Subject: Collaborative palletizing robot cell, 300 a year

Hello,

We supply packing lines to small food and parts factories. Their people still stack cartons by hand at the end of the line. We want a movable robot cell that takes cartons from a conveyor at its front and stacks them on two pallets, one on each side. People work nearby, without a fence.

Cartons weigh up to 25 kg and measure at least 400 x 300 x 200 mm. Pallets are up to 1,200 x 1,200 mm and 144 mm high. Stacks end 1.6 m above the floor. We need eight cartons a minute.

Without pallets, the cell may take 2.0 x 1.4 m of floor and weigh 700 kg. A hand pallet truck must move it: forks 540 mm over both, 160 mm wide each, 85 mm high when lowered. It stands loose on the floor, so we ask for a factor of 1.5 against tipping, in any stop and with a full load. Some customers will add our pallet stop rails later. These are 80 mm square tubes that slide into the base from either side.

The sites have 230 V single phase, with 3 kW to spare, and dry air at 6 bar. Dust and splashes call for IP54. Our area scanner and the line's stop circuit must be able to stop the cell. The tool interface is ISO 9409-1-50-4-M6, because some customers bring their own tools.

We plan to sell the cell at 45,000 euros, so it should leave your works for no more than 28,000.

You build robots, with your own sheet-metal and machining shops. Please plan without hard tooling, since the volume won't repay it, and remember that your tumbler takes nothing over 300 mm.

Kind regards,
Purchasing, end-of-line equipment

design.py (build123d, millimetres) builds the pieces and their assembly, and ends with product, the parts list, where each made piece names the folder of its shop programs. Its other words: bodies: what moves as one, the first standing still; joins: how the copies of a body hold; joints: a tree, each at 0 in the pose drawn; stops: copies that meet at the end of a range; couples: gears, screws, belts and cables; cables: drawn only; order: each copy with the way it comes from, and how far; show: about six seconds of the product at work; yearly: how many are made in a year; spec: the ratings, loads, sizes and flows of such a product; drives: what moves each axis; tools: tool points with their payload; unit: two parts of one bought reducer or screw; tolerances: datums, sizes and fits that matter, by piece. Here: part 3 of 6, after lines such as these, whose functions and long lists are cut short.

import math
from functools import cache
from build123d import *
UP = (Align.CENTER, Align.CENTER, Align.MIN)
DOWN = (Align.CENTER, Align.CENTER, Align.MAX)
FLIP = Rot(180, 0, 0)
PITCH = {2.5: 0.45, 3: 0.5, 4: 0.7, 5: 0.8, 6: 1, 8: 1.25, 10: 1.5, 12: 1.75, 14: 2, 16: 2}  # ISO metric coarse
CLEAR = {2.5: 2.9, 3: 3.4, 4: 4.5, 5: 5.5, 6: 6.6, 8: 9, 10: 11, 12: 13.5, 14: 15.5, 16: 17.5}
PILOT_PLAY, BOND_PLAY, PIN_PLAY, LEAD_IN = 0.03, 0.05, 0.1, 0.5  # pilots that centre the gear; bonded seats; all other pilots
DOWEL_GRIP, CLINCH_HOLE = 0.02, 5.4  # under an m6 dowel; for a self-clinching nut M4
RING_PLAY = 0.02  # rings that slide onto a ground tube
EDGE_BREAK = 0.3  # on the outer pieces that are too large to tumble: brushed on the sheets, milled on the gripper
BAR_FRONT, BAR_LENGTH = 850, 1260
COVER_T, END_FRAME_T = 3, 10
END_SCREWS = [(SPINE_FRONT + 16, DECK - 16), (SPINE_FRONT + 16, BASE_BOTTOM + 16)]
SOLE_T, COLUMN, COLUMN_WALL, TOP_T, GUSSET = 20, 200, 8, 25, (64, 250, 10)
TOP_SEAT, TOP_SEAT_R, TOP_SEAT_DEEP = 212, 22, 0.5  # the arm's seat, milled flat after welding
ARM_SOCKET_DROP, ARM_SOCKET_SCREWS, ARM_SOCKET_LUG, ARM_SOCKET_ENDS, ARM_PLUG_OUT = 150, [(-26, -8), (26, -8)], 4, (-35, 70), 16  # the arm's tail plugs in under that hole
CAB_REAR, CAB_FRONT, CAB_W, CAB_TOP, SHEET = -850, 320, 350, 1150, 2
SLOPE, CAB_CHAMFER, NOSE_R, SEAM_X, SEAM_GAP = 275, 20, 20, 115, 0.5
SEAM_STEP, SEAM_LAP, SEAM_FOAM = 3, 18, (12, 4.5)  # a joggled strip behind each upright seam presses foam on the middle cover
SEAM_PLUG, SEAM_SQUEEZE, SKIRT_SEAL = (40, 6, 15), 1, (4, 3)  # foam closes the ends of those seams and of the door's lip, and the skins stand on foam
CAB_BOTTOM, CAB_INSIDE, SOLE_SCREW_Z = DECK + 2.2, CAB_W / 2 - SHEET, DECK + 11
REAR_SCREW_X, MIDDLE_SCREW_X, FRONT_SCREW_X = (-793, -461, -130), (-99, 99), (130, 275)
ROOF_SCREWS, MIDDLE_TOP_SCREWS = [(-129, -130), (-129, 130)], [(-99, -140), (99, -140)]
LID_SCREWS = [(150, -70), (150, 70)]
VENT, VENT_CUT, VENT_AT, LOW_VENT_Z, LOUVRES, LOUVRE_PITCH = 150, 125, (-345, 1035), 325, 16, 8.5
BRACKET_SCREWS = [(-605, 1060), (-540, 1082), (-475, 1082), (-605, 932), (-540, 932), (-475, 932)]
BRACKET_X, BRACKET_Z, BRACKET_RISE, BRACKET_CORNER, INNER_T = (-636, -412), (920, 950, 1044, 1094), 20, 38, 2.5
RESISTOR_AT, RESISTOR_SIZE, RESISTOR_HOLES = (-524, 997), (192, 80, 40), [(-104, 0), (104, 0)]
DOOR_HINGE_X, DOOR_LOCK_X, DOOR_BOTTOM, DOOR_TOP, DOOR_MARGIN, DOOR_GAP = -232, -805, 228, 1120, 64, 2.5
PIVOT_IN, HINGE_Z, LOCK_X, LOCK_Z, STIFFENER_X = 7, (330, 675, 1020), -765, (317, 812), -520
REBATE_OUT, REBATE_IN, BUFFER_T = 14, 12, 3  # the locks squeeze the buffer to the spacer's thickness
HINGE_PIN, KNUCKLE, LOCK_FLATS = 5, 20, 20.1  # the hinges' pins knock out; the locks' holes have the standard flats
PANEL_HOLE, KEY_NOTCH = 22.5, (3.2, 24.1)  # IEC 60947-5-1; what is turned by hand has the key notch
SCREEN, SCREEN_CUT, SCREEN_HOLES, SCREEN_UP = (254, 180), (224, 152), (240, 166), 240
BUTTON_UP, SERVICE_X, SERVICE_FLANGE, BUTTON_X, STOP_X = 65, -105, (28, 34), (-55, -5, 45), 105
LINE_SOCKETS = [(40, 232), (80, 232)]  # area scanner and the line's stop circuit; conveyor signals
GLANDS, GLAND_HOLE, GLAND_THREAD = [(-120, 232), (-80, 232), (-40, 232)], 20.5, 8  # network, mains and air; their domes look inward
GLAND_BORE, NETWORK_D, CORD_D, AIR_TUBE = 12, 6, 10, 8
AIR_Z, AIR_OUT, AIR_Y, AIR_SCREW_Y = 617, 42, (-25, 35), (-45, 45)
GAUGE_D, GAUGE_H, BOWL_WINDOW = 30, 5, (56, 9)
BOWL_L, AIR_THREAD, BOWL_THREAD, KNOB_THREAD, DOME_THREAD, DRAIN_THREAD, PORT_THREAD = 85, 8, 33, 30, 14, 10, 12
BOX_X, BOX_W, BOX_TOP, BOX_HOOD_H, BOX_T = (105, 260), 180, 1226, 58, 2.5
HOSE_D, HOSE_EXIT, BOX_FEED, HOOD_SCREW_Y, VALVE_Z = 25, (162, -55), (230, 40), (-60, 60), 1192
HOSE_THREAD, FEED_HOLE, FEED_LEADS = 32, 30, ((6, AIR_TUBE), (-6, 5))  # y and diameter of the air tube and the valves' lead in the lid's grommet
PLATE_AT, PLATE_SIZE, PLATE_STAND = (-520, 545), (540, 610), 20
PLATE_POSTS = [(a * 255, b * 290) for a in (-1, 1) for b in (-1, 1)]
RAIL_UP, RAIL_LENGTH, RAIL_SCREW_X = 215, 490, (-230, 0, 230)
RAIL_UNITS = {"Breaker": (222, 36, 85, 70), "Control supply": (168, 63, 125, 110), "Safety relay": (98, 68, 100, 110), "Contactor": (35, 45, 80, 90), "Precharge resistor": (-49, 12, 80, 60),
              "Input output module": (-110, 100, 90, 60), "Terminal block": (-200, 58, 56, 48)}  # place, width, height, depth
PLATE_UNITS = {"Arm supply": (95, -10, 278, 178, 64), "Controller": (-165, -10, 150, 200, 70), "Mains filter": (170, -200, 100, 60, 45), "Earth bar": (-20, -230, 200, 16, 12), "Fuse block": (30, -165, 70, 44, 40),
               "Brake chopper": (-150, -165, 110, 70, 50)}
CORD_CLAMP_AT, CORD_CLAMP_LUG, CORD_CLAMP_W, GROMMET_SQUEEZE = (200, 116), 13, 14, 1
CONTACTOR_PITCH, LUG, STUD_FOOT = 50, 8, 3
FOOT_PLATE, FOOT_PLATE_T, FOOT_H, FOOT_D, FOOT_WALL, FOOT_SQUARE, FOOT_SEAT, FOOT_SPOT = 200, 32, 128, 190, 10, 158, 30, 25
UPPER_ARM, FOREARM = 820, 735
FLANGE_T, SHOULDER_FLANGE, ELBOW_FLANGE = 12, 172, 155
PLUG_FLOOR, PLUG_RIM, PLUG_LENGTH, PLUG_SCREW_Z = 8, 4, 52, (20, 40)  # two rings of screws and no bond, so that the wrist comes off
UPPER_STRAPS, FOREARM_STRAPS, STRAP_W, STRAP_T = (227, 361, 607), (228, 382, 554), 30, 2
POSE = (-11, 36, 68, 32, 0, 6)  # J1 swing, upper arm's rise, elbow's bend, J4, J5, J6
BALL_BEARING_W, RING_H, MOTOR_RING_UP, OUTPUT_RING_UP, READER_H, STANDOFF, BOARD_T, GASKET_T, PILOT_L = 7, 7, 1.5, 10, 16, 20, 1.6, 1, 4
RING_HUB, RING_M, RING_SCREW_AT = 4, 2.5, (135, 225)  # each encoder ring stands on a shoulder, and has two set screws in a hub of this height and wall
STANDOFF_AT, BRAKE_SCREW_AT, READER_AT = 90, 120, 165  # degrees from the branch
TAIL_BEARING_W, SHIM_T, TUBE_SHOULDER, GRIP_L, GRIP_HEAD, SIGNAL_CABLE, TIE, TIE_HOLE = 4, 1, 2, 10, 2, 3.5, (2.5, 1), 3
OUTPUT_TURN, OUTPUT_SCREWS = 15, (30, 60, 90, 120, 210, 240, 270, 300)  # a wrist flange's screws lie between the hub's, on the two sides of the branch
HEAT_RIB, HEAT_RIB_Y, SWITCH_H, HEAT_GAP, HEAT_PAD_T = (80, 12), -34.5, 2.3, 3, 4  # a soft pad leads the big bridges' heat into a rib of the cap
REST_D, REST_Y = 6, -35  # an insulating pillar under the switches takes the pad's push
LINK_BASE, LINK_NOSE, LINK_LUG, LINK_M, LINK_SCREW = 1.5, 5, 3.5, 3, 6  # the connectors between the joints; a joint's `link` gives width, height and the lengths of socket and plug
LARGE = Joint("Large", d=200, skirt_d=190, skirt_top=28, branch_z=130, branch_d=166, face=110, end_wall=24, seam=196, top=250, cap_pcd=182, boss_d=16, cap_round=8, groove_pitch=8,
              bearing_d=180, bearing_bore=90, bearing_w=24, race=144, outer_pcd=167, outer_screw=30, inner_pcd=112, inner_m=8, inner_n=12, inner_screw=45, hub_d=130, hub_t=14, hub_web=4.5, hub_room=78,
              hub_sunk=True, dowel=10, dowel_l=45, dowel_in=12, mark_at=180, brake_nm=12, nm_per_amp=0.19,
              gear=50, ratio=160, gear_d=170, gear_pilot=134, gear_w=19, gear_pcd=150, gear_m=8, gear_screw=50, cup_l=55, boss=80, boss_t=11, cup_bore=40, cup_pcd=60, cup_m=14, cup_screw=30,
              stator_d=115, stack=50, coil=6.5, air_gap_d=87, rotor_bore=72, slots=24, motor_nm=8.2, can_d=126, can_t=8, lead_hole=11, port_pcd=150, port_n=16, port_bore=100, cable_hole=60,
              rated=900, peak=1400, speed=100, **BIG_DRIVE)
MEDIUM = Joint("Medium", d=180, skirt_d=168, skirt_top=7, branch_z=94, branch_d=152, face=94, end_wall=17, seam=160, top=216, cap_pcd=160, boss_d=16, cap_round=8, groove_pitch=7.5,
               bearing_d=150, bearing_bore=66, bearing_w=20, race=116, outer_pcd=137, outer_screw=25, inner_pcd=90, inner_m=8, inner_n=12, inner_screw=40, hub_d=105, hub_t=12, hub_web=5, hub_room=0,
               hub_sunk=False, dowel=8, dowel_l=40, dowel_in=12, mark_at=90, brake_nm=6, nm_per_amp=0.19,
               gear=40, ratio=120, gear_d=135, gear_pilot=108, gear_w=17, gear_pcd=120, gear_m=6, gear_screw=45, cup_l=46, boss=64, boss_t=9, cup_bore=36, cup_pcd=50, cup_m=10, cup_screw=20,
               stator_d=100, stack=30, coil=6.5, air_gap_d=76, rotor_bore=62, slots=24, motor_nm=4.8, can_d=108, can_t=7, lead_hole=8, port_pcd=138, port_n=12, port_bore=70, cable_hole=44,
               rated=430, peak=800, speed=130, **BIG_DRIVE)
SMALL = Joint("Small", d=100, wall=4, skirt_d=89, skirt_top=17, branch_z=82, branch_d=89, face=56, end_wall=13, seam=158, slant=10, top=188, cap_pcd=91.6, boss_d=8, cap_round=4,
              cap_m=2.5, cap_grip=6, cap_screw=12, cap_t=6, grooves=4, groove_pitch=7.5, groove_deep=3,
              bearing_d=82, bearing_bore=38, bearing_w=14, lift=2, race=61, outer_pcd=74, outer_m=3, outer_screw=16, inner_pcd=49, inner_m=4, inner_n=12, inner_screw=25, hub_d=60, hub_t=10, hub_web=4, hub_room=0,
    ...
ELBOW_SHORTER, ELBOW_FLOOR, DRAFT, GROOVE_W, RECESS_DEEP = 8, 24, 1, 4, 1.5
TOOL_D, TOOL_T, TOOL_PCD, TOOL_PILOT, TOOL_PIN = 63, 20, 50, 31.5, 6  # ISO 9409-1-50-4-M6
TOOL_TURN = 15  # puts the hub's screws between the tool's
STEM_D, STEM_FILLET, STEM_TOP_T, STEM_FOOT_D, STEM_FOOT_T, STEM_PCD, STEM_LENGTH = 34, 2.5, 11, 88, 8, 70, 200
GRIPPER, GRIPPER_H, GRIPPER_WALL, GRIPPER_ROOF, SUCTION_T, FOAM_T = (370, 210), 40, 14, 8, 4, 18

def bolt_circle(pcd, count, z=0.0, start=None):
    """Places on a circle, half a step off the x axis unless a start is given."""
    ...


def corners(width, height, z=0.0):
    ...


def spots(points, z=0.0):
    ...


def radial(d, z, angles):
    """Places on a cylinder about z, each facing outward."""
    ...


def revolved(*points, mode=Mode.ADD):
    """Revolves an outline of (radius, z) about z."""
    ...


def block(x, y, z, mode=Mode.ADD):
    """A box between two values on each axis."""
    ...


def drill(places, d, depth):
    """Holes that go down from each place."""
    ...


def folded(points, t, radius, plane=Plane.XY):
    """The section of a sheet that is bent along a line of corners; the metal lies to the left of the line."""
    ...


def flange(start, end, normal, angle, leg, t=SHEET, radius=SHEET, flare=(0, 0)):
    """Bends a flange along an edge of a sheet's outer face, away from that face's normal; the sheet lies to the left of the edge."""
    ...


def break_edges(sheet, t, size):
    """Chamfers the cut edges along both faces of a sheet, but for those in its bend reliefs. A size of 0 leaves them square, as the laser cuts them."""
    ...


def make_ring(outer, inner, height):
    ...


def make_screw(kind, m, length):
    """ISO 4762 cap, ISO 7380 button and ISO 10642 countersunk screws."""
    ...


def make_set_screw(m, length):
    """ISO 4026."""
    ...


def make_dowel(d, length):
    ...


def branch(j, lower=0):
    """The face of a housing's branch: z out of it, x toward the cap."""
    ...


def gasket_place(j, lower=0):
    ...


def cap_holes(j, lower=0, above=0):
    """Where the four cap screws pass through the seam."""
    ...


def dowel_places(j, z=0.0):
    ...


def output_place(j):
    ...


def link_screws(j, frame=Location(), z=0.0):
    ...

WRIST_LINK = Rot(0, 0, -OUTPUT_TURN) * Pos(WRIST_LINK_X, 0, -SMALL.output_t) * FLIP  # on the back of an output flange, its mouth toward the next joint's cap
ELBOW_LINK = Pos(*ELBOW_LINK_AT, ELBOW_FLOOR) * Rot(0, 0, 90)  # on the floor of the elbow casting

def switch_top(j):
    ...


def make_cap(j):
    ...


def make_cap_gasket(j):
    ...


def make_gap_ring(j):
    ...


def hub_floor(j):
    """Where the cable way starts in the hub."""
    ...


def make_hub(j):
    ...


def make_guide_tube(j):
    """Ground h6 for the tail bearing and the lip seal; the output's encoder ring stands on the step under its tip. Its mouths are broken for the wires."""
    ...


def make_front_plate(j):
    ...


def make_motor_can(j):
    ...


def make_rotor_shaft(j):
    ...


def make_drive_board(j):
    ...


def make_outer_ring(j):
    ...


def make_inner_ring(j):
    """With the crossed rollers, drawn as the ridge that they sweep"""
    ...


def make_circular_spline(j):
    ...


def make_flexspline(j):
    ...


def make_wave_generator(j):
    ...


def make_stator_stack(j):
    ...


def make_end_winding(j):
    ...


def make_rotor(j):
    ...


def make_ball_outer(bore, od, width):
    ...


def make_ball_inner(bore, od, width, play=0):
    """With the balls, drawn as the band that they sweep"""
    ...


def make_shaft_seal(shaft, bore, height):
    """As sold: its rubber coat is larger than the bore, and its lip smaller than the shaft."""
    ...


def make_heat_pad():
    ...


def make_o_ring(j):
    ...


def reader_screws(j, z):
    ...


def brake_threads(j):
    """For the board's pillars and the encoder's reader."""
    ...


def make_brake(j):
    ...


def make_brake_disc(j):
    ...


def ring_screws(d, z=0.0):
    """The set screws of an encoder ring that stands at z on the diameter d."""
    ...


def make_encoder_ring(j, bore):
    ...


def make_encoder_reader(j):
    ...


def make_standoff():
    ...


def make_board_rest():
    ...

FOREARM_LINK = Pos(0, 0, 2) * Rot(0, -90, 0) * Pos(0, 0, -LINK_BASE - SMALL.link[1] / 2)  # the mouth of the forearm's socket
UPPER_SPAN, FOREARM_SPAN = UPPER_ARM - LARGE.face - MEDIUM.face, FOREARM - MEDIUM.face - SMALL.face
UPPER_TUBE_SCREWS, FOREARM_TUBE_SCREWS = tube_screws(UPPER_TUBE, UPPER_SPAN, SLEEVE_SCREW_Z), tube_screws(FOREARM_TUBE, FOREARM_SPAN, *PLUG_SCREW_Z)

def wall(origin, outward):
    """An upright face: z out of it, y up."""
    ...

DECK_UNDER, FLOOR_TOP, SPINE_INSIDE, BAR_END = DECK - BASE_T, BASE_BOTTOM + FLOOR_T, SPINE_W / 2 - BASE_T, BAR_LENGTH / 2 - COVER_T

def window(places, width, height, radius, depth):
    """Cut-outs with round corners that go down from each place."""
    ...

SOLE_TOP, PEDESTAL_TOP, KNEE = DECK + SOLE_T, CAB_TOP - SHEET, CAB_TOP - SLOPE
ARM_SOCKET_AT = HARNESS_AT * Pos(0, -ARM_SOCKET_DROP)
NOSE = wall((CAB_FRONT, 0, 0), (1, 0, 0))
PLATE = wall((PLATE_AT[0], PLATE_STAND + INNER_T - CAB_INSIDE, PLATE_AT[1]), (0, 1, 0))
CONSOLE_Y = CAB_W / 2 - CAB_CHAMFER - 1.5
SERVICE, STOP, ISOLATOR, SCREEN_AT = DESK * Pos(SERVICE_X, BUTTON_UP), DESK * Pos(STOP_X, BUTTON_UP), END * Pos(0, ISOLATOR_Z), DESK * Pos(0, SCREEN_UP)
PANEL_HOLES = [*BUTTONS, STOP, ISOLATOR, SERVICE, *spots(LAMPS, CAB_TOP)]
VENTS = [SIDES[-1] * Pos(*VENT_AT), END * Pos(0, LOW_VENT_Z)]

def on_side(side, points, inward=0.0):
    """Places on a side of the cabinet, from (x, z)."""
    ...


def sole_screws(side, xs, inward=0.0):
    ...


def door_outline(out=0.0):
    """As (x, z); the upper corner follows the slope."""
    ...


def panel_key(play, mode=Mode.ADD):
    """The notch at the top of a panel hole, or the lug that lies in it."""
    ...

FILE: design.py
@cache
def make_console(edge_break=EDGE_BREAK):
    """The operator's end, the slope and the roof in one strip."""
    crown = CAB_REAR + SLOPE
    with BuildPart() as console:
        extrude(folded([(-SEAM_X - SEAM_GAP, CAB_TOP), (crown, CAB_TOP), (CAB_REAR, KNEE), (CAB_REAR, CAB_BOTTOM)], SHEET, SHEET, Plane.XZ), amount=CONSOLE_Y, both=True)
        with BuildSketch(Plane.XY.offset(CAB_TOP)):
            half = [(crown + 5, CONSOLE_Y), (crown + 30, CAB_W / 2), (-SEAM_X - SEAM_GAP, CAB_W / 2)]
            Polygon(*[(x, -y) for x, y in half], *reversed(half), align=None)
        extrude(amount=-SHEET)
        break_edges(console, SHEET, edge_break)
        drill(PANEL_HOLES, PANEL_HOLE, SHEET)
        with Locations(ISOLATOR, STOP):
            panel_key(0, Mode.SUBTRACT)
        window([SCREEN_AT], *SCREEN_CUT, 2, SHEET)
        drill([SCREEN_AT * corner for corner in corners(*SCREEN_HOLES)], CLEAR[4], SHEET)
        window(VENTS[1:], VENT_CUT, VENT_CUT, 1, SHEET)
        drill(spots(ROOF_SCREWS, CAB_TOP), CLEAR[5] + 1, SHEET)
    return console.part


def lock_section(d, flats):
    with BuildSketch() as section:
        Circle(d / 2)
        Rectangle(flats, flats, mode=Mode.INTERSECT)
    return section.sketch


@cache
def make_door(edge_break=EDGE_BREAK):
    with BuildPart() as door:
        with BuildSketch(Plane.XZ.offset(-CAB_W / 2)) as outline:
            Polygon(*door_outline(), align=None)
            fillet(outline.vertices(), 2)
        extrude(amount=SHEET)
        break_edges(door, SHEET, edge_break)
        for at in on_side(1, [(LOCK_X, z) for z in LOCK_Z]):
            extrude(at * lock_section(PANEL_HOLE, LOCK_FLATS), amount=-SHEET, mode=Mode.SUBTRACT)
    return door.part


def door_frame(outer, inner, y):
    """A band along the door's edge, open on the side of the hinges."""
    with BuildSketch(Plane.XZ.offset(-y)) as band:
        Polygon(*door_outline(outer), align=None)
        Polygon(*door_outline(inner), align=None, mode=Mode.SUBTRACT)
        with Locations((DOOR_HINGE_X - 18, 0)):
            Rectangle(200, 2 * CAB_TOP, align=(Align.MIN, Align.MIN), mode=Mode.SUBTRACT)
    return band.sketch


@cache
def make_rebate_spacer():
    with BuildPart() as spacer:
        extrude(door_frame(REBATE_OUT, DOOR_GAP + 0.5, CAB_INSIDE), amount=SHEET, dir=(0, -1, 0))
    return spacer.part


@cache
def make_door_rebate():
    """Spot welded with its spacer behind the opening; the locks' cams pull on it."""
    with BuildPart() as rebate:
        extrude(door_frame(REBATE_OUT, -REBATE_IN, CAB_INSIDE - SHEET), amount=SHEET, dir=(0, -1, 0))
    return rebate.part


@cache
def make_door_buffer():
    with BuildPart() as strip:
        extrude(door_frame(-2, 1 - REBATE_IN, CAB_INSIDE - SHEET), amount=BUFFER_T, dir=(0, 1, 0))
    return strip.part


@cache
def make_door_lip():
    """About the door's pivot: closes the gap along the hinges from inside, and is notched round their knuckles"""
    inside, tip = PIVOT_IN - SHEET, PIVOT_IN + DOOR_GAP + 5
    with BuildPart() as lip:
        with BuildSketch(Plane.XY.offset(DOOR_BOTTOM)):
            Polygon((-8, inside - 2), (tip, inside - 2), (tip, inside + 0.3), (tip - 3, inside + 0.3), (tip - 4, inside), (-8, inside), align=None)
        extrude(amount=DOOR_TOP - DOOR_BOTTOM)
        for z in HINGE_Z:
            block((-8, inside + 0.5), (0, PIVOT_IN), (z - KNUCKLE - 1, z + KNUCKLE + 1), Mode.SUBTRACT)
            block((-3, 3), (0, PIVOT_IN), (z, z + 3 * KNUCKLE + 5), Mode.SUBTRACT)  # the way of the pin's head
    return lip.part


SEAM_H = PEDESTAL_TOP - SOLE_TOP - 2 * (SEAM_PLUG[2] - SEAM_SQUEEZE)


@cache
def make_seam_strip():
    """x runs from the seam toward the middle cover, y = 0 is the inside of the skin; the other leg is spot welded."""
    with BuildPart() as strip:
        extrude(folded([(SEAM_LAP, -SEAM_STEP), (-2, -SEAM_STEP), (-17, 0), (-33, 0)], SHEET, SHEET), amount=SEAM_H / 2, both=True)
    return strip.part


@cache
def make_seam_foam():
    width, t = SEAM_FOAM
    with BuildPart() as foam:
        block((SEAM_LAP - 2 - width, SEAM_LAP - 2), (-SEAM_STEP, t - SEAM_STEP), (-SEAM_H / 2, SEAM_H / 2))
    return foam.part


@cache
def make_seam_plug():
    with BuildPart() as plug:
        Box(*SEAM_PLUG, align=UP)
    return plug.part


@cache
def make_door_stiffener():
    with BuildPart() as channel:
        extrude(folded([(25, -16), (25, 0), (-25, 0), (-25, -16)], SHEET, SHEET), amount=DOOR_TOP - DOOR_BOTTOM - 100)
    return channel.part


@cache
def make_middle_cover(edge_break=EDGE_BREAK):
    y = -CAB_W / 2
    with BuildPart() as cover:
        extrude(folded([(-FOOT_PLATE / 2 - 2, CAB_TOP), (y, CAB_TOP), (y, CAB_BOTTOM)], SHEET, SHEET, Plane.YZ), amount=SEAM_X - SEAM_GAP, both=True)
        break_edges(cover, SHEET, edge_break)
        drill(sole_screws(-1, MIDDLE_SCREW_X), CLEAR[5] + 0.5, SHEET)
        drill(spots(MIDDLE_TOP_SCREWS, CAB_TOP), CLEAR[5] + 1, SHEET)
    return cover.part


@cache
def make_front_cover(edge_break=EDGE_BREAK):
    x, y = SEAM_X + SEAM_GAP, CAB_W / 2
    with BuildPart() as cover:
        extrude(folded([(x, -y), (CAB_FRONT, -y), (CAB_FRONT, y), (x, y)], SHEET, NOSE_R - SHEET, Plane.XY.offset(CAB_BOTTOM)), amount=PEDESTAL_TOP - CAB_BOTTOM, dir=(0, 0, 1))
        break_edges(cover, SHEET, edge_break)
        drill(sole_screws(-1, FRONT_SCREW_X) + sole_screws(1, FRONT_SCREW_X), CLEAR[5] + 0.5, SHEET)
        drill([NOSE * at for at in spots(GLANDS)], GLAND_HOLE, SHEET)
        drill([NOSE * at for at in spots(LINE_SOCKETS)], PANEL_HOLE, SHEET)
        drill([NOSE * Pos(y, AIR_Z + 50) for y in AIR_SCREW_Y], CLEAR[5], SHEET)
    return cover.part


@cache
def make_front_lid(edge_break=EDGE_BREAK):
    with BuildPart() as lid:
        with BuildSketch(Plane.XY.offset(PEDESTAL_TOP)) as outline:
            with Locations((SEAM_X + SEAM_GAP, 0)):
                Rectangle(CAB_FRONT - SEAM_X - SEAM_GAP, CAB_W, align=(Align.MIN, Align.CENTER))
            fillet(outline.vertices().group_by(Axis.X)[-1], NOSE_R)
        extrude(amount=SHEET)
        break_edges(lid, SHEET, edge_break)
        drill(spots(LID_SCREWS, CAB_TOP), CLEAR[5] + 1, SHEET)
        drill(spots([BOX_FEED], CAB_TOP), FEED_HOLE, SHEET)
    return lid.part


VALVES = wall((BOX_X[0] + BOX_T, 0, VALVE_Z), (1, 0, 0))
VALVE_HOLES, HOOD_SCREWS = [(-22, 0), (22, 0)], [(BOX_X[0] + 18, y) for y in HOOD_SCREW_Y]


@cache
def make_box_base():
    top = BOX_TOP - SHEET
    with BuildPart() as base:
        extrude(folded([(BOX_X[0] + 28, top), (BOX_X[0], top), (BOX_X[0], CAB_TOP), (BOX_X[1], CAB_TOP)], BOX_T, BOX_T, Plane.XZ), amount=BOX_W / 2 - SHEET - 3, both=True)
        drill(spots(LID_SCREWS, CAB_TOP + BOX_T), CLEAR[5] + 0.5, BOX_T)
        drill(spots([BOX_FEED], CAB_TOP + BOX_T), FEED_HOLE + 10, BOX_T)  # clears the lid's grommet
        drill([VALVES * at for at in spots(VALVE_HOLES)], CLEAR[4], BOX_T)
        drill(spots(HOOD_SCREWS, top), CLINCH_HOLE, BOX_T)
    return base.part


@cache
def make_box_hood():
    bend = 2 * SHEET
    rear, front, y, z = BOX_X[0], BOX_X[1] - bend, BOX_W / 2 - bend, BOX_TOP
    with BuildPart() as hood:
        block((rear, front), (-y, y), (z - SHEET, z))
        for start, end, flare in (((rear, -y, z), (front - 1, -y, z), (0, 0)), ((front, 1 - y, z), (front, y - 1, z), (0, 0)), ((front - 1, y, z), (rear, y, z), (0, 0))):
            flange(start, end, (0, 0, 1), 90, BOX_HOOD_H - bend, flare=flare)
        drill(spots([HOSE_EXIT], z), HOSE_THREAD + 0.5, SHEET)
        drill(spots(HOOD_SCREWS, z), CLEAR[4], SHEET)
    return hood.part


def unit_holes(name):
    """Where a unit's lugs are screwed to the electrical plate."""
    x, y, width, height, _ = PLATE_UNITS[name]
    return [Pos(x + a * (width / 2 + LUG), y + b * (height / 2 - 15)) for a in (-1, 1) for b in ((-1, 1) if height > 100 else (0,))]


def unit_threads():
    return [at for name in PLATE_UNITS for at in unit_holes(name)] + [Pos(*CORD_CLAMP_AT) * Pos(0, CORD_CLAMP_LUG)]


def plate_threads():
    return unit_threads() + [Pos(x, RAIL_UP) for x in RAIL_SCREW_X]


@cache
def make_electrical_plate():
    with BuildPart() as plate:
        with BuildSketch():
            RectangleRounded(*PLATE_SIZE, 6)
        extrude(amount=-INNER_T)
        drill(spots(PLATE_POSTS), CLEAR[6] + 1.4, INNER_T)
        drill(plate_threads(), CLINCH_HOLE, INNER_T)
    return plate.part


RESISTOR = on_side(-1, [RESISTOR_AT], SHEET + BRACKET_RISE + INNER_T)[0] * FLIP

@cache
def make_resistor_bracket():
    y, (z0, z1, z2, z3) = -CAB_INSIDE, BRACKET_Z
    raised = y + BRACKET_RISE
    with BuildPart() as bracket:
        extrude(folded([(y, z3), (y, z2), (raised, z2), (raised, z1), (y, z1), (y, z0)], INNER_T, INNER_T, Plane.YZ.offset(BRACKET_X[0])), amount=BRACKET_X[1] - BRACKET_X[0], dir=(1, 0, 0))
        with BuildSketch(Plane.XZ.offset(-y)):  # clears the slope
            Polygon((BRACKET_X[0], z3), (BRACKET_X[0], z3 - BRACKET_CORNER), (BRACKET_X[0] + BRACKET_CORNER, z3), align=None)
        extrude(amount=-INNER_T, mode=Mode.SUBTRACT)
        drill(on_side(-1, BRACKET_SCREWS, SHEET) + [RESISTOR * at for at in spots(RESISTOR_HOLES)], CLINCH_HOLE, INNER_T)
    return bracket.part


# ======== Cabinet: bought pieces. Panel units have the panel's outer face on z = 0 and reach in along -z
@cache
def make_operator(bezel, height, bore=0, keyed=False):
    """The head and M22 barrel of a button, switch, socket or lamp."""
    with BuildPart() as head:
        revolved((0, -16), (11, -16), (11, 0), (bezel / 2, 0), (bezel / 2, height - 1.5), (bezel / 2 - 1.5, height), (0, height))
        if bore:
            drill([Pos(0, 0, height)], bore, 4)
        if keyed:
            panel_key(0.2)
    return head.part


@cache
def make_service_socket():
    with BuildPart() as socket:
        with BuildSketch():
            RectangleRounded(*SERVICE_FLANGE, 2)
        extrude(amount=4)
        Cylinder(11, 16, align=DOWN)
        window([Pos(0, 0, 4)], 12, 11, 0.5, 14)  # takes an RJ45 plug
    return socket.part


@cache
def make_lens(d, height, round_off):
    with BuildPart() as lens:
        Cylinder(d / 2, height, align=UP)
        fillet(lens.edges().filter_by(GeomType.CIRCLE).sort_by(Axis.Z)[-1], round_off)
    return lens.part


@cache
def make_stop_head():
    with BuildPart() as head:
        revolved((0, 0), (10, 0), (10, 9), (20, 11), (20, 22), (15, 27), (0, 28))
    return head.part


@cache
def make_isolator_plate():
    with BuildPart() as plate:
        with BuildSketch():
            RectangleRounded(64, 64, 5)
        extrude(amount=10)
        Cylinder(11, 16, align=DOWN)
        panel_key(0.2)
    return plate.part


@cache
def make_isolator_knob():
    with BuildPart() as knob:
        Cylinder(24, 12, align=UP)
        with BuildSketch():
            SlotOverall(50, 13, rotation=90)
        extrude(amount=30)
    return knob.part


@cache
def make_contact_block(width, height, depth):
    with BuildPart() as body:
        with Locations((0, 0, -10)):
            Box(width, height, depth, align=DOWN)
        drill([Location()], 22, 16)
        drill([at * FLIP for at in corners(width / 2, height / 2, -10 - depth)], 6, 3)  # terminals
    return body.part


@cache
def make_panel_nut(thread, flats):
    with BuildPart() as nut:
        with BuildSketch():
            RegularPolygon(flats / 2, 6, major_radius=False)
            Circle(thread / 2, mode=Mode.SUBTRACT)
        extrude(amount=-6)
    return nut.part


@cache
def make_screen():
    with BuildPart() as screen:
        with BuildSketch():
            RectangleRounded(*SCREEN, 5)
        extrude(amount=9)
        window([Pos(0, 0, 9)], 222, 132, 1, 0.8)
        with BuildSketch():
            RectangleRounded(SCREEN_CUT[0] - 2, SCREEN_CUT[1] - 2, 3)
        extrude(amount=-34)
        drill([at * FLIP for at in corners(*SCREEN_HOLES)], 4, 7.5)
    return screen.part


@cache
def make_vent():
    neck = VENT_CUT - 0.6
    with BuildPart() as vent:
        with BuildSketch():
            RectangleRounded(VENT, VENT, 4)
        extrude(amount=10)
        with BuildSketch():
            RectangleRounded(neck, neck, 2)
        extrude(amount=-18)
        with Locations((0, 0, 4)):
            Box(neck - 8, neck - 8, 22, align=DOWN, mode=Mode.SUBTRACT)
        with Locations((0, 4, 10)):
            with GridLocations(1, LOUVRE_PITCH, 1, LOUVRES):
                Box(VENT, 4.4, 6, align=DOWN, mode=Mode.SUBTRACT)  # the louvres run out at both edges
        for turn in (0, 180):  # barbs behind the panel
            with BuildSketch(Plane.XZ.rotated((0, 0, turn))):
                Polygon((neck / 2, -SHEET - 0.05), (neck / 2, -9), (VENT_CUT / 2 + 0.6, -SHEET - 0.05), align=None)
            extrude(amount=20, both=True)
    return vent.part


@cache
def make_filter_mat():
    with BuildPart() as mat:
        with Locations((0, 0, 4)):
            Box(VENT_CUT - 8.6, VENT_CUT - 8.6, 10, align=DOWN)
    return mat.part


@cache
def make_fan():
    with BuildPart() as fan:
        with BuildSketch():
            RectangleRounded(120, 120, 6)
            Circle(57, mode=Mode.SUBTRACT)
        extrude(amount=-38)
        with Locations((0, 0, -4)):
            Cylinder(22, 34, align=DOWN)
        with Locations((0, 0, -35)):
            with PolarLocations(39, 4, 45):
                Box(40, 5, 3, align=DOWN)  # struts
        with Locations(*[at * Rot(35, 0, 0) for at in bolt_circle(75, 7, -18)]):
            Box(34, 28, 1.5)  # blades
    return fan.part


@cache
def make_gland():
    with BuildPart() as gland:
        revolved((GLAND_BORE / 2, -GLAND_THREAD), (10, -GLAND_THREAD), (10, 0), (11, 0), (11, 18), (8, 23), (GLAND_BORE / 2, 23))
        with BuildSketch():
            RegularPolygon(12, 6, major_radius=False)
            Circle(GLAND_BORE / 2, mode=Mode.SUBTRACT)
        extrude(amount=5)
    return gland.part


@cache
def make_grommet(bore, hole, t):
    groove, rim = hole / 2, hole / 2 + 3
    with BuildPart() as grommet:
        revolved((bore / 2, -t - 3), (groove, -t - 3), (groove + 0.7, -t), (groove, -t), (groove, 0), (rim, 0), (rim - 1, 2), (bore / 2, 2))
    return grommet.part


@cache
def make_sealing_grommet(hole, t, leads):
    """Closed but for one way for each lead. As sold: the hole squeezes it onto the leads."""
    with BuildPart() as grommet:
        add(make_grommet(0, hole + 2 * GROMMET_SQUEEZE, t))
        for y, d in leads:
            with Locations((0, y)):
                Hole(d / 2)
    return grommet.part


@cache
def make_cord_clamp():
    """Holds the end of the cord's sheath, which runs along x."""
    outer = CORD_D / 2 + 2
    with BuildPart() as clamp:
        with BuildSketch(Plane.YZ):
            Rectangle(CORD_CLAMP_LUG + 6, 3, align=Align.MIN)
            with Locations((0, outer)):
                Circle(outer)
                Circle(CORD_D / 2, mode=Mode.SUBTRACT)
        extrude(amount=CORD_CLAMP_W / 2, both=True)
        drill([Pos(0, CORD_CLAMP_LUG, 3)], CLEAR[4], 3)
    return clamp.part


@cache
def make_hose_holder():
    """Its two halves close round the hose, and their ribs lie in its corrugations; the ribs are left out"""
    r, thread = HOSE_D / 2, HOSE_THREAD / 2
    with BuildPart() as holder:
        revolved((r, -12), (thread, -12), (thread, 0), (thread + 4, 0), (thread + 3, 2), (r + 1, 2), (r, 1))
    return holder.part


@cache
def make_arm_socket():
    """Lies on the column; y is up."""
    with BuildPart() as socket:
        block((-20, 20), (ARM_SOCKET_ENDS[0], 20), (0, 2 * ARM_PLUG_OUT))
        block((-32, 32), (-15, -1), (0, ARM_SOCKET_LUG))
        block((-15.1, 15.1), (4.5, 20), (ARM_PLUG_OUT - 11.1, ARM_PLUG_OUT + 11.1), Mode.SUBTRACT)
        drill(spots(ARM_SOCKET_SCREWS, ARM_SOCKET_LUG), CLEAR[5], ARM_SOCKET_LUG)
    return socket.part


@cache
def make_arm_plug():
    """Passes the column's grommet, so that the arm lifts off with its tail."""
    with BuildPart() as plug:
        block((-15, 15), (5, 20), (ARM_PLUG_OUT - 11, ARM_PLUG_OUT + 11))
        with BuildSketch(Plane.XZ.offset(-20)):
            with Locations((0, ARM_PLUG_OUT)):
                RectangleRounded(36, 26, 5)
        extrude(amount=20 - ARM_SOCKET_ENDS[1])
    return plug.part


@cache
def make_clinch_nut():
    """The sheet's back lies on z = 0."""
    shank = CLINCH_HOLE / 2 + 0.02
    with BuildPart() as nut:
        revolved((2, -2), (3.95, -2), (3.95, 0), (shank, 0), (shank, 2.2), (2, 2.2))
    return nut.part


@cache
def make_earth_stud():
    with BuildPart() as stud:
        revolved((0, 0), (7, 0), (7, STUD_FOOT), (3, STUD_FOOT), (3, 12), (0, 12))
    return stud.part


@cache
def make_ring_terminal():
    with BuildPart() as terminal:
        with BuildSketch():
            Circle(6)
            Rectangle(14, 6, align=(Align.MIN, Align.CENTER))
            Circle(3.2, mode=Mode.SUBTRACT)
        extrude(amount=1)
    return terminal.part


@cache
def make_earth_nut():
    with BuildPart() as nut:
        with BuildSketch():
            RegularPolygon(5, 6, major_radius=False)
            Circle(3, mode=Mode.SUBTRACT)
        extrude(amount=5.2)
    return nut.part


@cache
def make_lugged_unit(name):
    """A case with lugs, cooling slots and a row of terminals."""
    x, y, width, height, depth = PLATE_UNITS[name]
    with BuildPart() as unit:
        Box(width, height, depth, align=UP)
        holes = [Pos(-x, -y, 3) * at for at in unit_holes(name)]
        with Locations(*holes):
            Box(2 * LUG, 14, 3, align=DOWN)
        drill(holes, CLEAR[4], 3)
        ways = {"Earth bar": 6, "Controller": 3}.get(name, 2)
        drill([Pos(k * 14, min(22 - height / 2, 0), depth) for k in range(-ways, ways + 1)], 6, 3)
        if height > 100:
            with Locations((0, height / 6, depth)):
                with GridLocations(12, 1, int(width / 15), 1):
                    Box(5, height / 2, 2, align=DOWN, mode=Mode.SUBTRACT)
    return unit.part


@cache
def make_din_rail():
    with BuildPart() as rail:  # EN 60715, 35 x 7.5
        extrude(folded([(-17.5, 6.5), (-13.5, 6.5), (-13.5, 0), (13.5, 0), (13.5, 6.5), (17.5, 6.5)], 1, 0.5, Plane.YZ), amount=RAIL_LENGTH / 2, both=True)
        drill([Pos(x, 0, 1) for x in RAIL_SCREW_X], 5, 1)
    return rail.part


@cache
def make_rail_unit(name):
    _, width, height, depth = RAIL_UNITS[name]
    with BuildPart() as unit:
        with BuildSketch(Plane.YZ):
            half = [(17.6, 7.5), (17.6, 6.45), (17, 6.45), (18, 3), (height / 2, 3), (height / 2, 0.7 * depth), (height / 4, 0.7 * depth), (height / 4, depth)]
            Polygon(*half, *[(-y, z) for y, z in reversed(half)], align=None)
        extrude(amount=width / 2, both=True)
        with Locations((0, 0, 0.7 * depth)):
            with GridLocations(11, 0.75 * height, int(width / 11), 2):
                Cylinder(2.5, 3, align=DOWN, mode=Mode.SUBTRACT)  # terminals
    return unit.part


@cache
def make_resistor():
    length, width, depth = RESISTOR_SIZE
    with BuildPart() as resistor:
        Box(length, width, depth, align=UP)
        Box(length + 4 * LUG, width - 20, 3, align=UP)
        with Locations((0, 0, depth)):
            with GridLocations(1, 9, 1, 8):
                Box(length, 4, 4, align=DOWN, mode=Mode.SUBTRACT)
        drill(spots(RESISTOR_HOLES, 3), CLEAR[4], 3)
    return resistor.part


@cache
def make_hinge_fixed():
    """About the door's pivot; it goes round the way that the door's edge and its lip sweep."""
    inside = PIVOT_IN - SHEET
    with BuildPart() as leaf:
        with BuildSketch():
            Polygon((0, 0), (-3, 3), (-8.5, -3), (-8.5, -23), (32, -23), (32, inside), (17, inside), (17, -17), (-2.5, -17), (-2.5, -3), align=None)
            Circle(4.5)
            Circle(HINGE_PIN / 2, mode=Mode.SUBTRACT)
        extrude(amount=-KNUCKLE)
    return leaf.part


@cache
def make_hinge_moving():
    inside = PIVOT_IN - SHEET
    with BuildPart() as leaf:
        with BuildSketch():
            Polygon((-30, inside), (-30, 0), (0, -inside), (0, inside), align=None)
            Circle(inside)
            Circle(HINGE_PIN / 2, mode=Mode.SUBTRACT)
        extrude(amount=KNUCKLE)
    return leaf.part


@cache
def make_hinge_pin():
    """Its knurled neck holds in the door's leaf; with the door open it is tapped out from below."""
    shank, neck, head = HINGE_PIN / 2 - 0.05, HINGE_PIN / 2 + 0.02, HINGE_PIN / 2 + 1
    with BuildPart() as pin:
        revolved((0, -KNUCKLE), (shank - LEAD_IN, -KNUCKLE), (shank, 1 - KNUCKLE), (shank, KNUCKLE - 7), (neck, KNUCKLE - 6), (neck, KNUCKLE), (head, KNUCKLE), (head, KNUCKLE + 2), (0, KNUCKLE + 2))
    return pin.part


@cache
def make_lock_body():
    with BuildPart() as body:
        revolved((0, 0), (14, 0), (14, 2.5), (12.5, 4), (0, 4))
        extrude(lock_section(22, LOCK_FLATS - 0.3), amount=-10)
        revolved((0, 4), (8, 4), (8, -4), (6, -4), (6, -10), (0, -10), mode=Mode.SUBTRACT)
    return body.part


@cache
def make_lock_cam():
    with BuildPart() as cam:
        revolved((0, -10.1), (5.95, -10.1), (5.95, -4), (7.9, -4), (7.9, -1), (0, -1))
        with Locations((0, 0, -1)):
            Box(7, 7, 4, align=UP)  # the key's square
        with BuildSketch(Plane.XZ):
            Polygon((-9, -10.1), (-9, -14), (24, -14), (30, -10), (46, -10), (46, -3 * SHEET), (28, -3 * SHEET), (22, -10.1), align=None)
        extrude(amount=8, both=True)
    return cam.part


@cache
def make_air_body():
    """Filter-regulator and lubricator on their wall bracket; y is up. The lubricator is never filled, and its needle stays shut: ejector and foam take oil-free air."""
    with BuildPart() as body:
        block((-58, 58), (-24, 62), (0, 7))
        block((AIR_Y[0], AIR_Y[1]), (-12, 12), (7, AIR_OUT + 12))
        with BuildSketch(Plane.XZ):
            with Locations(*[(y, AIR_OUT) for y in AIR_Y]):
                RectangleRounded(52, 52, 8)
        extrude(amount=27, both=True)
        drill([Pos(y, 50, 7) for y in AIR_SCREW_Y], 5, 7)
        for at, d in air_threads():
            drill([at], d, AIR_THREAD)
    return body.part


def air_threads():
    """Where knob, dome, bowls, gauge and elbows screw into the body, and with what diameter."""
    axes = [Pos(y, 0, AIR_OUT) * Rot(-90, 0, 0) for y in AIR_Y]
    return ([(at * Pos(0, 0, 27), d) for at, d in zip(axes, (KNOB_THREAD, DOME_THREAD))] + [(at * FLIP * Pos(0, 0, 27), BOWL_THREAD) for at in axes] +
            [(Pos(AIR_Y[0], 0, AIR_OUT + 26), DRAIN_THREAD)] +
            [(Pos(y + 26 * side, 0, AIR_OUT) * Rot(0, 90 * side, 0), PORT_THREAD) for y, side in zip(AIR_Y, (-1, 1))])


@cache
def make_air_dome(d, height, round_off, thread):
    with BuildPart() as dome:
        add(make_lens(d, height, round_off))
        Cylinder(thread / 2, AIR_THREAD - 1, align=DOWN)
    return dome.part


@cache
def make_air_knob():
    with BuildPart() as knob:
        revolved((0, 1 - AIR_THREAD), (KNOB_THREAD / 2, 1 - AIR_THREAD), (KNOB_THREAD / 2, 0), (24, 0), (24, 20), (17, 22), (17, 64), (14, 68), (0, 68))
        with Locations(*bolt_circle(36, 12, 30)):
            Cylinder(2, 38, align=UP, mode=Mode.SUBTRACT)
    return knob.part


@cache
def make_air_bowl(drained):
    with BuildPart() as bowl:
        revolved((0, 1 - AIR_THREAD), (BOWL_THREAD / 2, 1 - AIR_THREAD), (BOWL_THREAD / 2, 0), (21, 0), (21, 72), (15, BOWL_L), (0, BOWL_L))
        window(radial(42, BOWL_L / 2 - 4, (45, 135, 225, 315)), *BOWL_WINDOW, 4, 1.5)  # in the guard
        if drained:
            drill([Pos(0, 0, BOWL_L)], DRAIN_THREAD, AIR_THREAD)
    return bowl.part


@cache
def make_air_gauge():
    r = GAUGE_D / 2
    with BuildPart() as gauge:
        revolved((0, 1 - AIR_THREAD), (DRAIN_THREAD / 2, 1 - AIR_THREAD), (DRAIN_THREAD / 2, 0), (r, 0), (r, GAUGE_H - 1), (r - 1, GAUGE_H), (r - 3, GAUGE_H), (r - 3, GAUGE_H - 1), (0, GAUGE_H - 1))
        with Locations((0, 0, GAUGE_H - 1)):
            with PolarLocations(r - 5, 11, -45, 270, endpoint=True):
                Box(2.5, 0.5, 0.3, align=DOWN, mode=Mode.SUBTRACT)  # ticks
            Box(r - 7, 1, 0.6, rotation=(0, 0, 63), align=(Align.MIN, Align.CENTER, Align.MIN))  # the hand
    return gauge.part


@cache
def make_air_elbow():
    with BuildPart() as elbow:
        Cylinder(9, 30, align=UP)
        Cylinder(PORT_THREAD / 2, AIR_THREAD - 1, align=DOWN)
        with Locations(Pos(0, 0, 21) * Rot(90, 0, 0)):
            Cylinder(7.5, 28, align=UP)
    return elbow.part


@cache
def make_valve_island():
    with BuildPart() as island:
        Box(68, 44, 16, align=UP)
        with Locations((-22, 0, 16), (0, 0, 16), (22, 0, 16)):
            Box(20, 36, 58, align=UP)  # grip valve, blow-off valve, vacuum switch
        drill([at * FLIP for at in spots(VALVE_HOLES)], 4, 10)
    return island.part


# ======== Where everything sits
class Drive:
    """One axis: the frames and bodies of its output and of its housing."""

    def __init__(self, name, size, index, out, case, out_body, case_body, housing, travel):
        vars(self).update(name=name, size=size, index=index, housing=housing, travel=travel)
        self.frame = {"out": out, "case": case, "rotor": case, "tip": case}  # what sits on the guide tube's tip is set with its screws toward the low side of the rim
        self.body = {"out": out_body, "case": case_body, "rotor": f"{name} rotor", "tip": out_body}

    def copies(self, *keys):
        counts = [len(joint_parts(self.size)[key][2]) for key in keys]
        return [f"{self.size.name} {key}-{self.index * n + k + 1}" for key, n in zip(keys, counts) for k in range(n)]

    def copy(self, key):
        return self.copies(key)[0]


def far_end(frame, length, branch_z):
    """The housing at the far end of a tube: its branch looks back, its cap the way of the frame's x."""
    return frame * Location(Plane((-branch_z, 0, length), x_dir=(0, 0, -1), z_dir=(1, 0, 0)))


FOOT = Pos(0, 0, PEDESTAL_TOP - TOP_SEAT_DEEP)
OUT_1 = FOOT * Pos(0, 0, FOOT_H)
CASE_1 = OUT_1 * Rot(0, 0, 90 + POSE[0])
OUT_2 = CASE_1 * output_place(LARGE)
CASE_2 = CASE_1 * branch(LARGE) * Rot(0, 0, 90 - POSE[1])
UPPER = CASE_2 * branch(LARGE)
ELBOW = far_end(UPPER, UPPER_ARM - LARGE.face, MEDIUM.branch_z - ELBOW_SHORTER)
OUT_3 = ELBOW * FLIP
CASE_3 = OUT_3 * Rot(0, 0, 180 - POSE[2])
FORE = CASE_3 * branch(MEDIUM)
CASE_4 = far_end(FORE, FOREARM - MEDIUM.face, SMALL.branch_z)
OUT_4 = CASE_4 * Rot(0, 0, OUTPUT_TURN + POSE[3])
CASE_5 = OUT_4 * output_place(SMALL).inverse()
OUT_5 = CASE_5 * Rot(0, 0, OUTPUT_TURN + 90 + POSE[4])
CASE_6 = OUT_5 * output_place(SMALL).inverse()
TOOL = CASE_6 * Rot(0, 0, 180 + POSE[5])
OUT_6 = TOOL * Rot(0, 0, TOOL_TURN)
DRIVES = [Drive("J1", LARGE, 0, OUT_1, CASE_1, "base", "shoulder", "Base housing-1", (-360 - POSE[0], 360 - POSE[0])),
          Drive("J2", LARGE, 1, OUT_2, CASE_2, "shoulder", "upper arm", "Shoulder housing-1", (-270 + POSE[1], 90 + POSE[1])),
          Drive("J3", MEDIUM, 0, OUT_3, CASE_3, "upper arm", "forearm", "Forearm housing-1", (POSE[2] - 160, POSE[2] + 160)),
          Drive("J4", SMALL, 0, OUT_4, CASE_4, "wrist 1", "forearm", "First wrist housing-1", (-360 - POSE[3], 360 - POSE[3])),
          Drive("J5", SMALL, 1, OUT_5, CASE_5, "wrist 2", "wrist 1", "Wrist housing-1", (-360 - POSE[4], 360 - POSE[4])),
          Drive("J6", SMALL, 2, OUT_6, CASE_6, "tool", "wrist 2", "Wrist housing-2", (-360 - POSE[5], 360 - POSE[5]))]
J1, J2, J3, J4, J5, J6 = DRIVES
UPPER_END, FORE_END = UPPER * Pos(0, 0, UPPER_SPAN) * FLIP, FORE * Pos(0, 0, FOREARM_SPAN) * FLIP
STEM = TOOL * Pos(0, 0, -TOOL_T)
GRIPPER_TOP = STEM * Pos(0, 0, -STEM_LENGTH)
GRIPPER_RIM = GRIPPER_TOP * Pos(0, 0, -GRIPPER_H)
SUCTION = GRIPPER_RIM * Pos(0, 0, -GASKET_T - SUCTION_T)
UPPER_STRAP_AT = [UPPER * Pos(0, 0, s - LARGE.face) * Rot(0, 0, 10) for s in UPPER_STRAPS]
FORE_STRAP_AT = [FORE * Pos(0, 0, s - MEDIUM.face) * Rot(0, 0, 195) for s in FOREARM_STRAPS]
PIVOT = (DOOR_HINGE_X - PIVOT_IN, CAB_W / 2 - PIVOT_IN)
LOCKS = on_side(1, [(LOCK_X, z) for z in LOCK_Z])
AIR = NOSE * Pos(0, AIR_Z)
KNOB_AT, DOME_AT, FILTER_AT, OILER_AT, GAUGE_AT, *AIR_PORT_AT = [AIR * at for at, _ in air_threads()]
ON_RAIL = {name: PLATE * Pos(x, RAIL_UP) for name, (x, *_) in RAIL_UNITS.items()}
ON_PLATE = {name: PLATE * Pos(x, y) for name, (x, y, *_) in PLATE_UNITS.items()}
CONTACTORS = [ON_RAIL["Contactor"] * Pos(-k * CONTACTOR_PITCH, 0) for k in range(2)]
SEAMS = [Pos(end * SEAM_X, side * CAB_INSIDE, (SOLE_TOP + PEDESTAL_TOP) / 2) * Rot(90 - 90 * side, 90 + 90 * end, 0) for end in (-1, 1) for side in (-1, 1)]
SEAM_PLUG_AT = [at * Rot(0, turn, 0) * Pos(0, -SEAM_STEP, SEAM_H / 2) for at in SEAMS for turn in (0, 180)]
SEAM_PLUG_AT += [Pos(DOOR_HINGE_X + 2, CAB_INSIDE - SEAM_PLUG[1] / 2, z) for z in (DOOR_BOTTOM - SEAM_PLUG[2], DOOR_TOP)]
CORD_CLAMP = PLATE * Pos(*CORD_CLAMP_AT)
FOREARM_SOCKET = FORE_END * Pos(0, 0, PLUG_FLOOR) * Rot(0, 0, 180)
LINKS = {J3: ELBOW * ELBOW_LINK, J4: FOREARM_SOCKET * FOREARM_LINK, J5: OUT_4 * WRIST_LINK, J6: OUT_5 * WRIST_LINK}  # the connector that feeds each joint
LINK_SCREW_AT = [at for d in (J3, J5, J6) for at in link_screws(d.size, LINKS[d], LINK_BASE)]
LINE_SOCKET_AT, ARM_SOCKET = [NOSE * at for at in spots(LINE_SOCKETS)], Pos(0, 0, SOLE_TOP) * ARM_SOCKET_AT
BAR_ENDS = [Location(Plane.XZ.offset(BAR_END)), Location(Plane.XZ.offset(-BAR_END - COVER_T))]
END_SCREW_AT = [wall((x, side * BAR_LENGTH / 2, z), (0, side, 0)) for side in (-1, 1) for x, z in END_SCREWS]
GUSSETS = [Pos(0, 0, SOLE_TOP) * Rot(0, 0, 90 * k) * Pos(COLUMN / 2, GUSSET[2] / 2) * Rot(90, 0, 0) for k in range(4)]


def bought(name, material, finish, grams, **more):
    return {"bought": name, "material": material, "finish": finish, "grams": grams, **more}


def made(folder, material, finish):
    return {"folder": folder, "material": material, "finish": finish}


def threads(places, d, length, male=False, pitch=None):
    return [{"male": male, "d": d, "pitch": pitch or PITCH[d], "from": list(at.position), "to": list((at * Pos(0, 0, -length)).position)} for at in places]


def weigh(shape, density=7.8):
    return round(shape.volume * density / 1000)


SILVER, WHITE, DARK, CASTING, ALLOY, STEEL, SHEET_STEEL = "#c4c6c5 paint", "#f0efea paint", "#23252e paint", "aluminium A356", "aluminium 6061-T6", "mild steel S235", "steel DC01"

@cache
def joint_parts(j):
    """Each piece of a joint: what carries it, its shape, its places and how it is got."""
    here, folder = [Location()], lambda name: f"{j.name.lower()}_{name}"
    level = lambda *heights: [Pos(0, 0, z) for z in heights]
    screws = lambda holder, m, length, places, kind="ISO4762": (holder, make_screw(kind, m, length), places, {"bought": f"{kind} M{m}x{length}"})
    unit = lambda holder, shape, places, name, material, finish, density=7.8, **more: (holder, shape, places, bought(name, material, finish, weigh(shape, density), **more))
    bearing = f"bolted crossed roller bearing {j.bearing_bore} x {j.bearing_d} x {j.bearing_top}, sealed, with two dowel holes"
    gear = f"strain wave reducer, cup component set {j.gear}, {j.ratio} to 1, high torque, hollow wave generator"
    motor = f"frameless torque motor {j.stator_d} x {j.stack}, bore {j.rotor_bore}, {j.motor_nm} N m, 54 V, winding Kt {j.nm_per_amp}"
    balls = f"thin section ball bearing {j.journal} x {j.ball_od} x {BALL_BEARING_W}, radial, sealed"
    tail = f"thin section ball bearing {j.tube_d} x {j.tail_od} x {TAIL_BEARING_W}, radial, shielded"
    ball_size, tail_size, seal_h = (j.journal, j.ball_od, BALL_BEARING_W), (j.tube_d, j.tail_od, TAIL_BEARING_W), j.can_z - j.cup_top - 1
    brake = f"spring-applied brake {j.brake_nm} N m, 24 V, bore {j.brake_seat}, {j.brake_d} x {j.brake_h}"
    encoder = f"dual magnetic encoder, two rings {j.ring_d} on set-screw hubs and reader, absolute 19 bit, with a turn counter that needs no battery"
    posts = lambda z: bolt_circle(j.brake_pcd, 3, z, STANDOFF_AT)
    ring = lambda holder, bore, z: unit(holder, make_encoder_ring(j, bore), level(z), encoder, "stainless steel with a magnetic rim", "dark grey steel", 6, threads=threads(ring_screws(bore), RING_M, RING_HUB))
    set_screws = lambda holder, d, z: (holder, make_set_screw(RING_M, RING_HUB), ring_screws(d, z), {"bought": f"ISO4026 M{RING_M}x{RING_HUB}"})
    return {
        "gap ring": ("out", make_gap_ring(j), here, made(folder("gap_ring"), "acetal (POM)", "dark grey plastic")),
        "output bearing outer ring": unit("case", make_outer_ring(j), here, bearing, "bearing steel", "ground steel"),
        "output bearing inner ring": unit("out", make_inner_ring(j), here, bearing, "bearing steel", "ground steel"),
        "bearing screw": screws("case", j.outer_m, j.outer_screw, [at * FLIP for at in bolt_circle(j.outer_pcd, 12, j.lift + j.outer_m + 0.5)]),
        "output hub": ("out", make_hub(j), here, made(folder("hub"), "alloy steel 42CrMo4", "blackened steel")),
        "guide tube": ("out", make_guide_tube(j), level(hub_floor(j) + TUBE_SHOULDER), made(folder("guide_tube"), "stainless steel 420", "ground steel")),
        "output dowel": ("out", make_dowel(j.dowel, j.dowel_l), dowel_places(j, -j.dowel_in), {"bought": f"ISO2338 {j.dowel}x{j.dowel_l}"}),
        "hub screw": screws("out", j.inner_m, j.inner_screw, bolt_circle(j.inner_pcd, j.inner_n, j.bearing_w + j.hub_web)),
        "flexspline": unit("out", make_flexspline(j), here, gear, "alloy steel", "bright steel"),
        "flexspline screw": screws("out", j.cup_m, j.cup_screw, bolt_circle(j.cup_pcd, 8, j.cup_z + j.boss_t, 0)),
        "circular spline": unit("case", make_circular_spline(j), here, gear, "ductile iron", "grey steel", 7.1),
        "wave generator": unit("rotor", make_wave_generator(j), here, gear, "bearing steel", "bright steel", 6.5),
        "wave generator screw": screws("rotor", j.wave_m, 4 * j.wave_m, [at * FLIP for at in bolt_circle(j.wave_pcd, 4, j.shaft_z - j.wave_web)]),
        "front plate": ("case", make_front_plate(j), here, made(folder("front_plate"), ALLOY, "aluminium")),
        "O-ring": ("case", make_o_ring(j), level(j.plate_z + 0.39 * j.cord), {"bought": f"ORING {j.gear_pilot}x{j.cord}"}),
        "shaft seal": unit("case", make_shaft_seal(j.journal, j.seal_d, seal_h), level(j.cup_top + 1), f"rotary shaft seal {j.journal} x {j.seal_d} x {seal_h}", "rubber FKM", "brown rubber", 3),
        "motor can": ("case", make_motor_can(j), here, made(folder("motor_can"), ALLOY, "black anodised aluminium")),
        "motor stator": unit("case", make_stator_stack(j), level(j.stack_z), motor, "laminated silicon steel", "steel", 7.2),
        "motor winding": unit("case", make_end_winding(j), [Pos(0, 0, j.stack_z) * FLIP, Pos(0, 0, j.stack_top)], motor, "copper, potted", "copper", 7),
        "motor rotor": unit("rotor", make_rotor(j), level(j.stack_z - 2), motor, "steel ring with neodymium magnets", "nickel", 7.6),
        "rotor shaft": ("rotor", make_rotor_shaft(j), here, made(folder("rotor_shaft"), "alloy steel 42CrMo4", "bright steel")),
        "rotor bearing outer ring": unit("case", make_ball_outer(*ball_size), level(j.front_z, j.rear_z), balls, "bearing steel", "ground steel", 6),
        "rotor bearing inner ring": unit("rotor", make_ball_inner(*ball_size), level(j.front_z, j.rear_z), balls, "bearing steel", "ground steel", 6),
        # The rotor is located both ways, since the wave generator's thrust turns round with the load: the shim is chosen for 0.03 of end play
        "bearing shim": unit("case", make_ring(j.ball_od - 0.6, j.ball_od - 5.6, SHIM_T), level(j.rear_z + BALL_BEARING_W), f"shim ring for a bearing of {j.ball_od}, 0.7 to 1.3 thick, chosen at assembly", "steel", "steel"),
        "tail bearing outer ring": unit("rotor", make_ball_outer(*tail_size), level(j.tail_bearing_z), tail, "bearing steel", "ground steel", 6),
        "tail bearing inner ring": unit("out", make_ball_inner(*tail_size, RING_PLAY), level(j.tail_bearing_z), tail, "bearing steel", "ground steel", 6),
        "tail seal": unit("rotor", make_shaft_seal(j.tube_d, j.tail_od, j.tail_seal), level(j.tail_seal_z), f"rotary shaft seal {j.tube_d} x {j.tail_od} x {j.tail_seal}", "rubber NBR", "black rubber", 3),
        "brake": unit("case", make_brake(j), level(j.can_top), brake, "steel", "zinc steel", 6.5, threads=threads(brake_threads(j), 3, 7)),
        "brake disc": unit("rotor", make_brake_disc(j), level(j.can_top + 2.5), brake, "friction lining on steel", "dark grey plastic", 3),
        "brake screw": screws("case", j.brake_m, j.brake_screw, bolt_circle(j.brake_pcd, 3, j.brake_top, BRAKE_SCREW_AT)),
        "motor encoder ring": ring("rotor", j.ring_seat, j.brake_top + MOTOR_RING_UP),
        "motor ring screw": set_screws("rotor", j.ring_seat - RING_PLAY, j.brake_top + MOTOR_RING_UP),
        "output encoder ring": ring("tip", j.tip_d + RING_PLAY, j.tip_z),
        "output ring screw": set_screws("tip", j.tip_d, j.tip_z),
        "encoder reader": unit("case", make_encoder_reader(j), level(j.brake_top), encoder, "potted electronics", "green plastic", 2),
        "reader screw": screws("case", 3, 20, reader_screws(j, j.brake_top + READER_H)),
        "gear screw": screws("case", j.gear_m, j.gear_screw, bolt_circle(j.gear_pcd, 12, j.can_z + j.can_t)),
        "standoff": unit("case", make_standoff(), posts(j.brake_top), "brass board pillar M3, 20 high, with a stud of 6", "brass", "brass", 8.4,
                         threads=threads(here, 3, 6, male=True) + threads(level(STANDOFF), 3, 7)),
        "drive board": ("case", make_drive_board(j), level(j.board_z), made("small_drive_board" if j is SMALL else "large_drive_board", "FR4", "#1c3f7a plastic")),
        "board screw": screws("case", 3, 6, posts(j.board_z + BOARD_T)),
        **({} if j is SMALL else {"heat pad": unit("case", make_heat_pad(), level(switch_top(j)), "soft thermal gap pad {} x {} x {}, 5 W/m K, self-adhesive".format(*HEAT_RIB, HEAT_PAD_T), "silicone", "grey rubber", 3),
                                  "board rest": unit("case", make_board_rest(), [Pos(0, REST_Y, j.brake_top)], "insulating board pillar, 20 high, with a stud M3 x 6", "PA6-GF30", "black plastic", 1.4,
                                                     threads=threads(here, 3, 6, male=True))}),
        "cap gasket": ("case", make_cap_gasket(j), [gasket_place(j)], made(folder("cap_gasket"), "rubber NBR", "dark grey rubber")),
        "cap": ("case", make_cap(j), here, made(folder("cap"), CASTING, SILVER)),
        "cap screw": screws("case", j.cap_m, j.cap_screw, cap_holes(j, above=GASKET_T + j.cap_grip)),
    }


def fitted(j, key):
    """The copies of one piece in all joints of one size."""
    holder, shape, places, _ = joint_parts(j)[key]
    return [drive.frame[holder] * at * shape for drive in DRIVES if drive.size is j for at in places]


def each(places, shape):
    return [at * shape for at in places]


def port_screws(j, frame, z):
    return [frame * at for at in bolt_circle(j.port_pcd, j.port_n, z)]


def behind(places, depth=SHEET):
    return [at * Pos(0, 0, -depth) for at in places]


SUNK, FLUSH = FLANGE_T - LARGE.port_m - 0.5, 0.1
SLEEVE_SCREW_AT = behind([UPPER * at for at in UPPER_TUBE_SCREWS] + [FORE * at for at in FOREARM_TUBE_SCREWS], FLUSH)
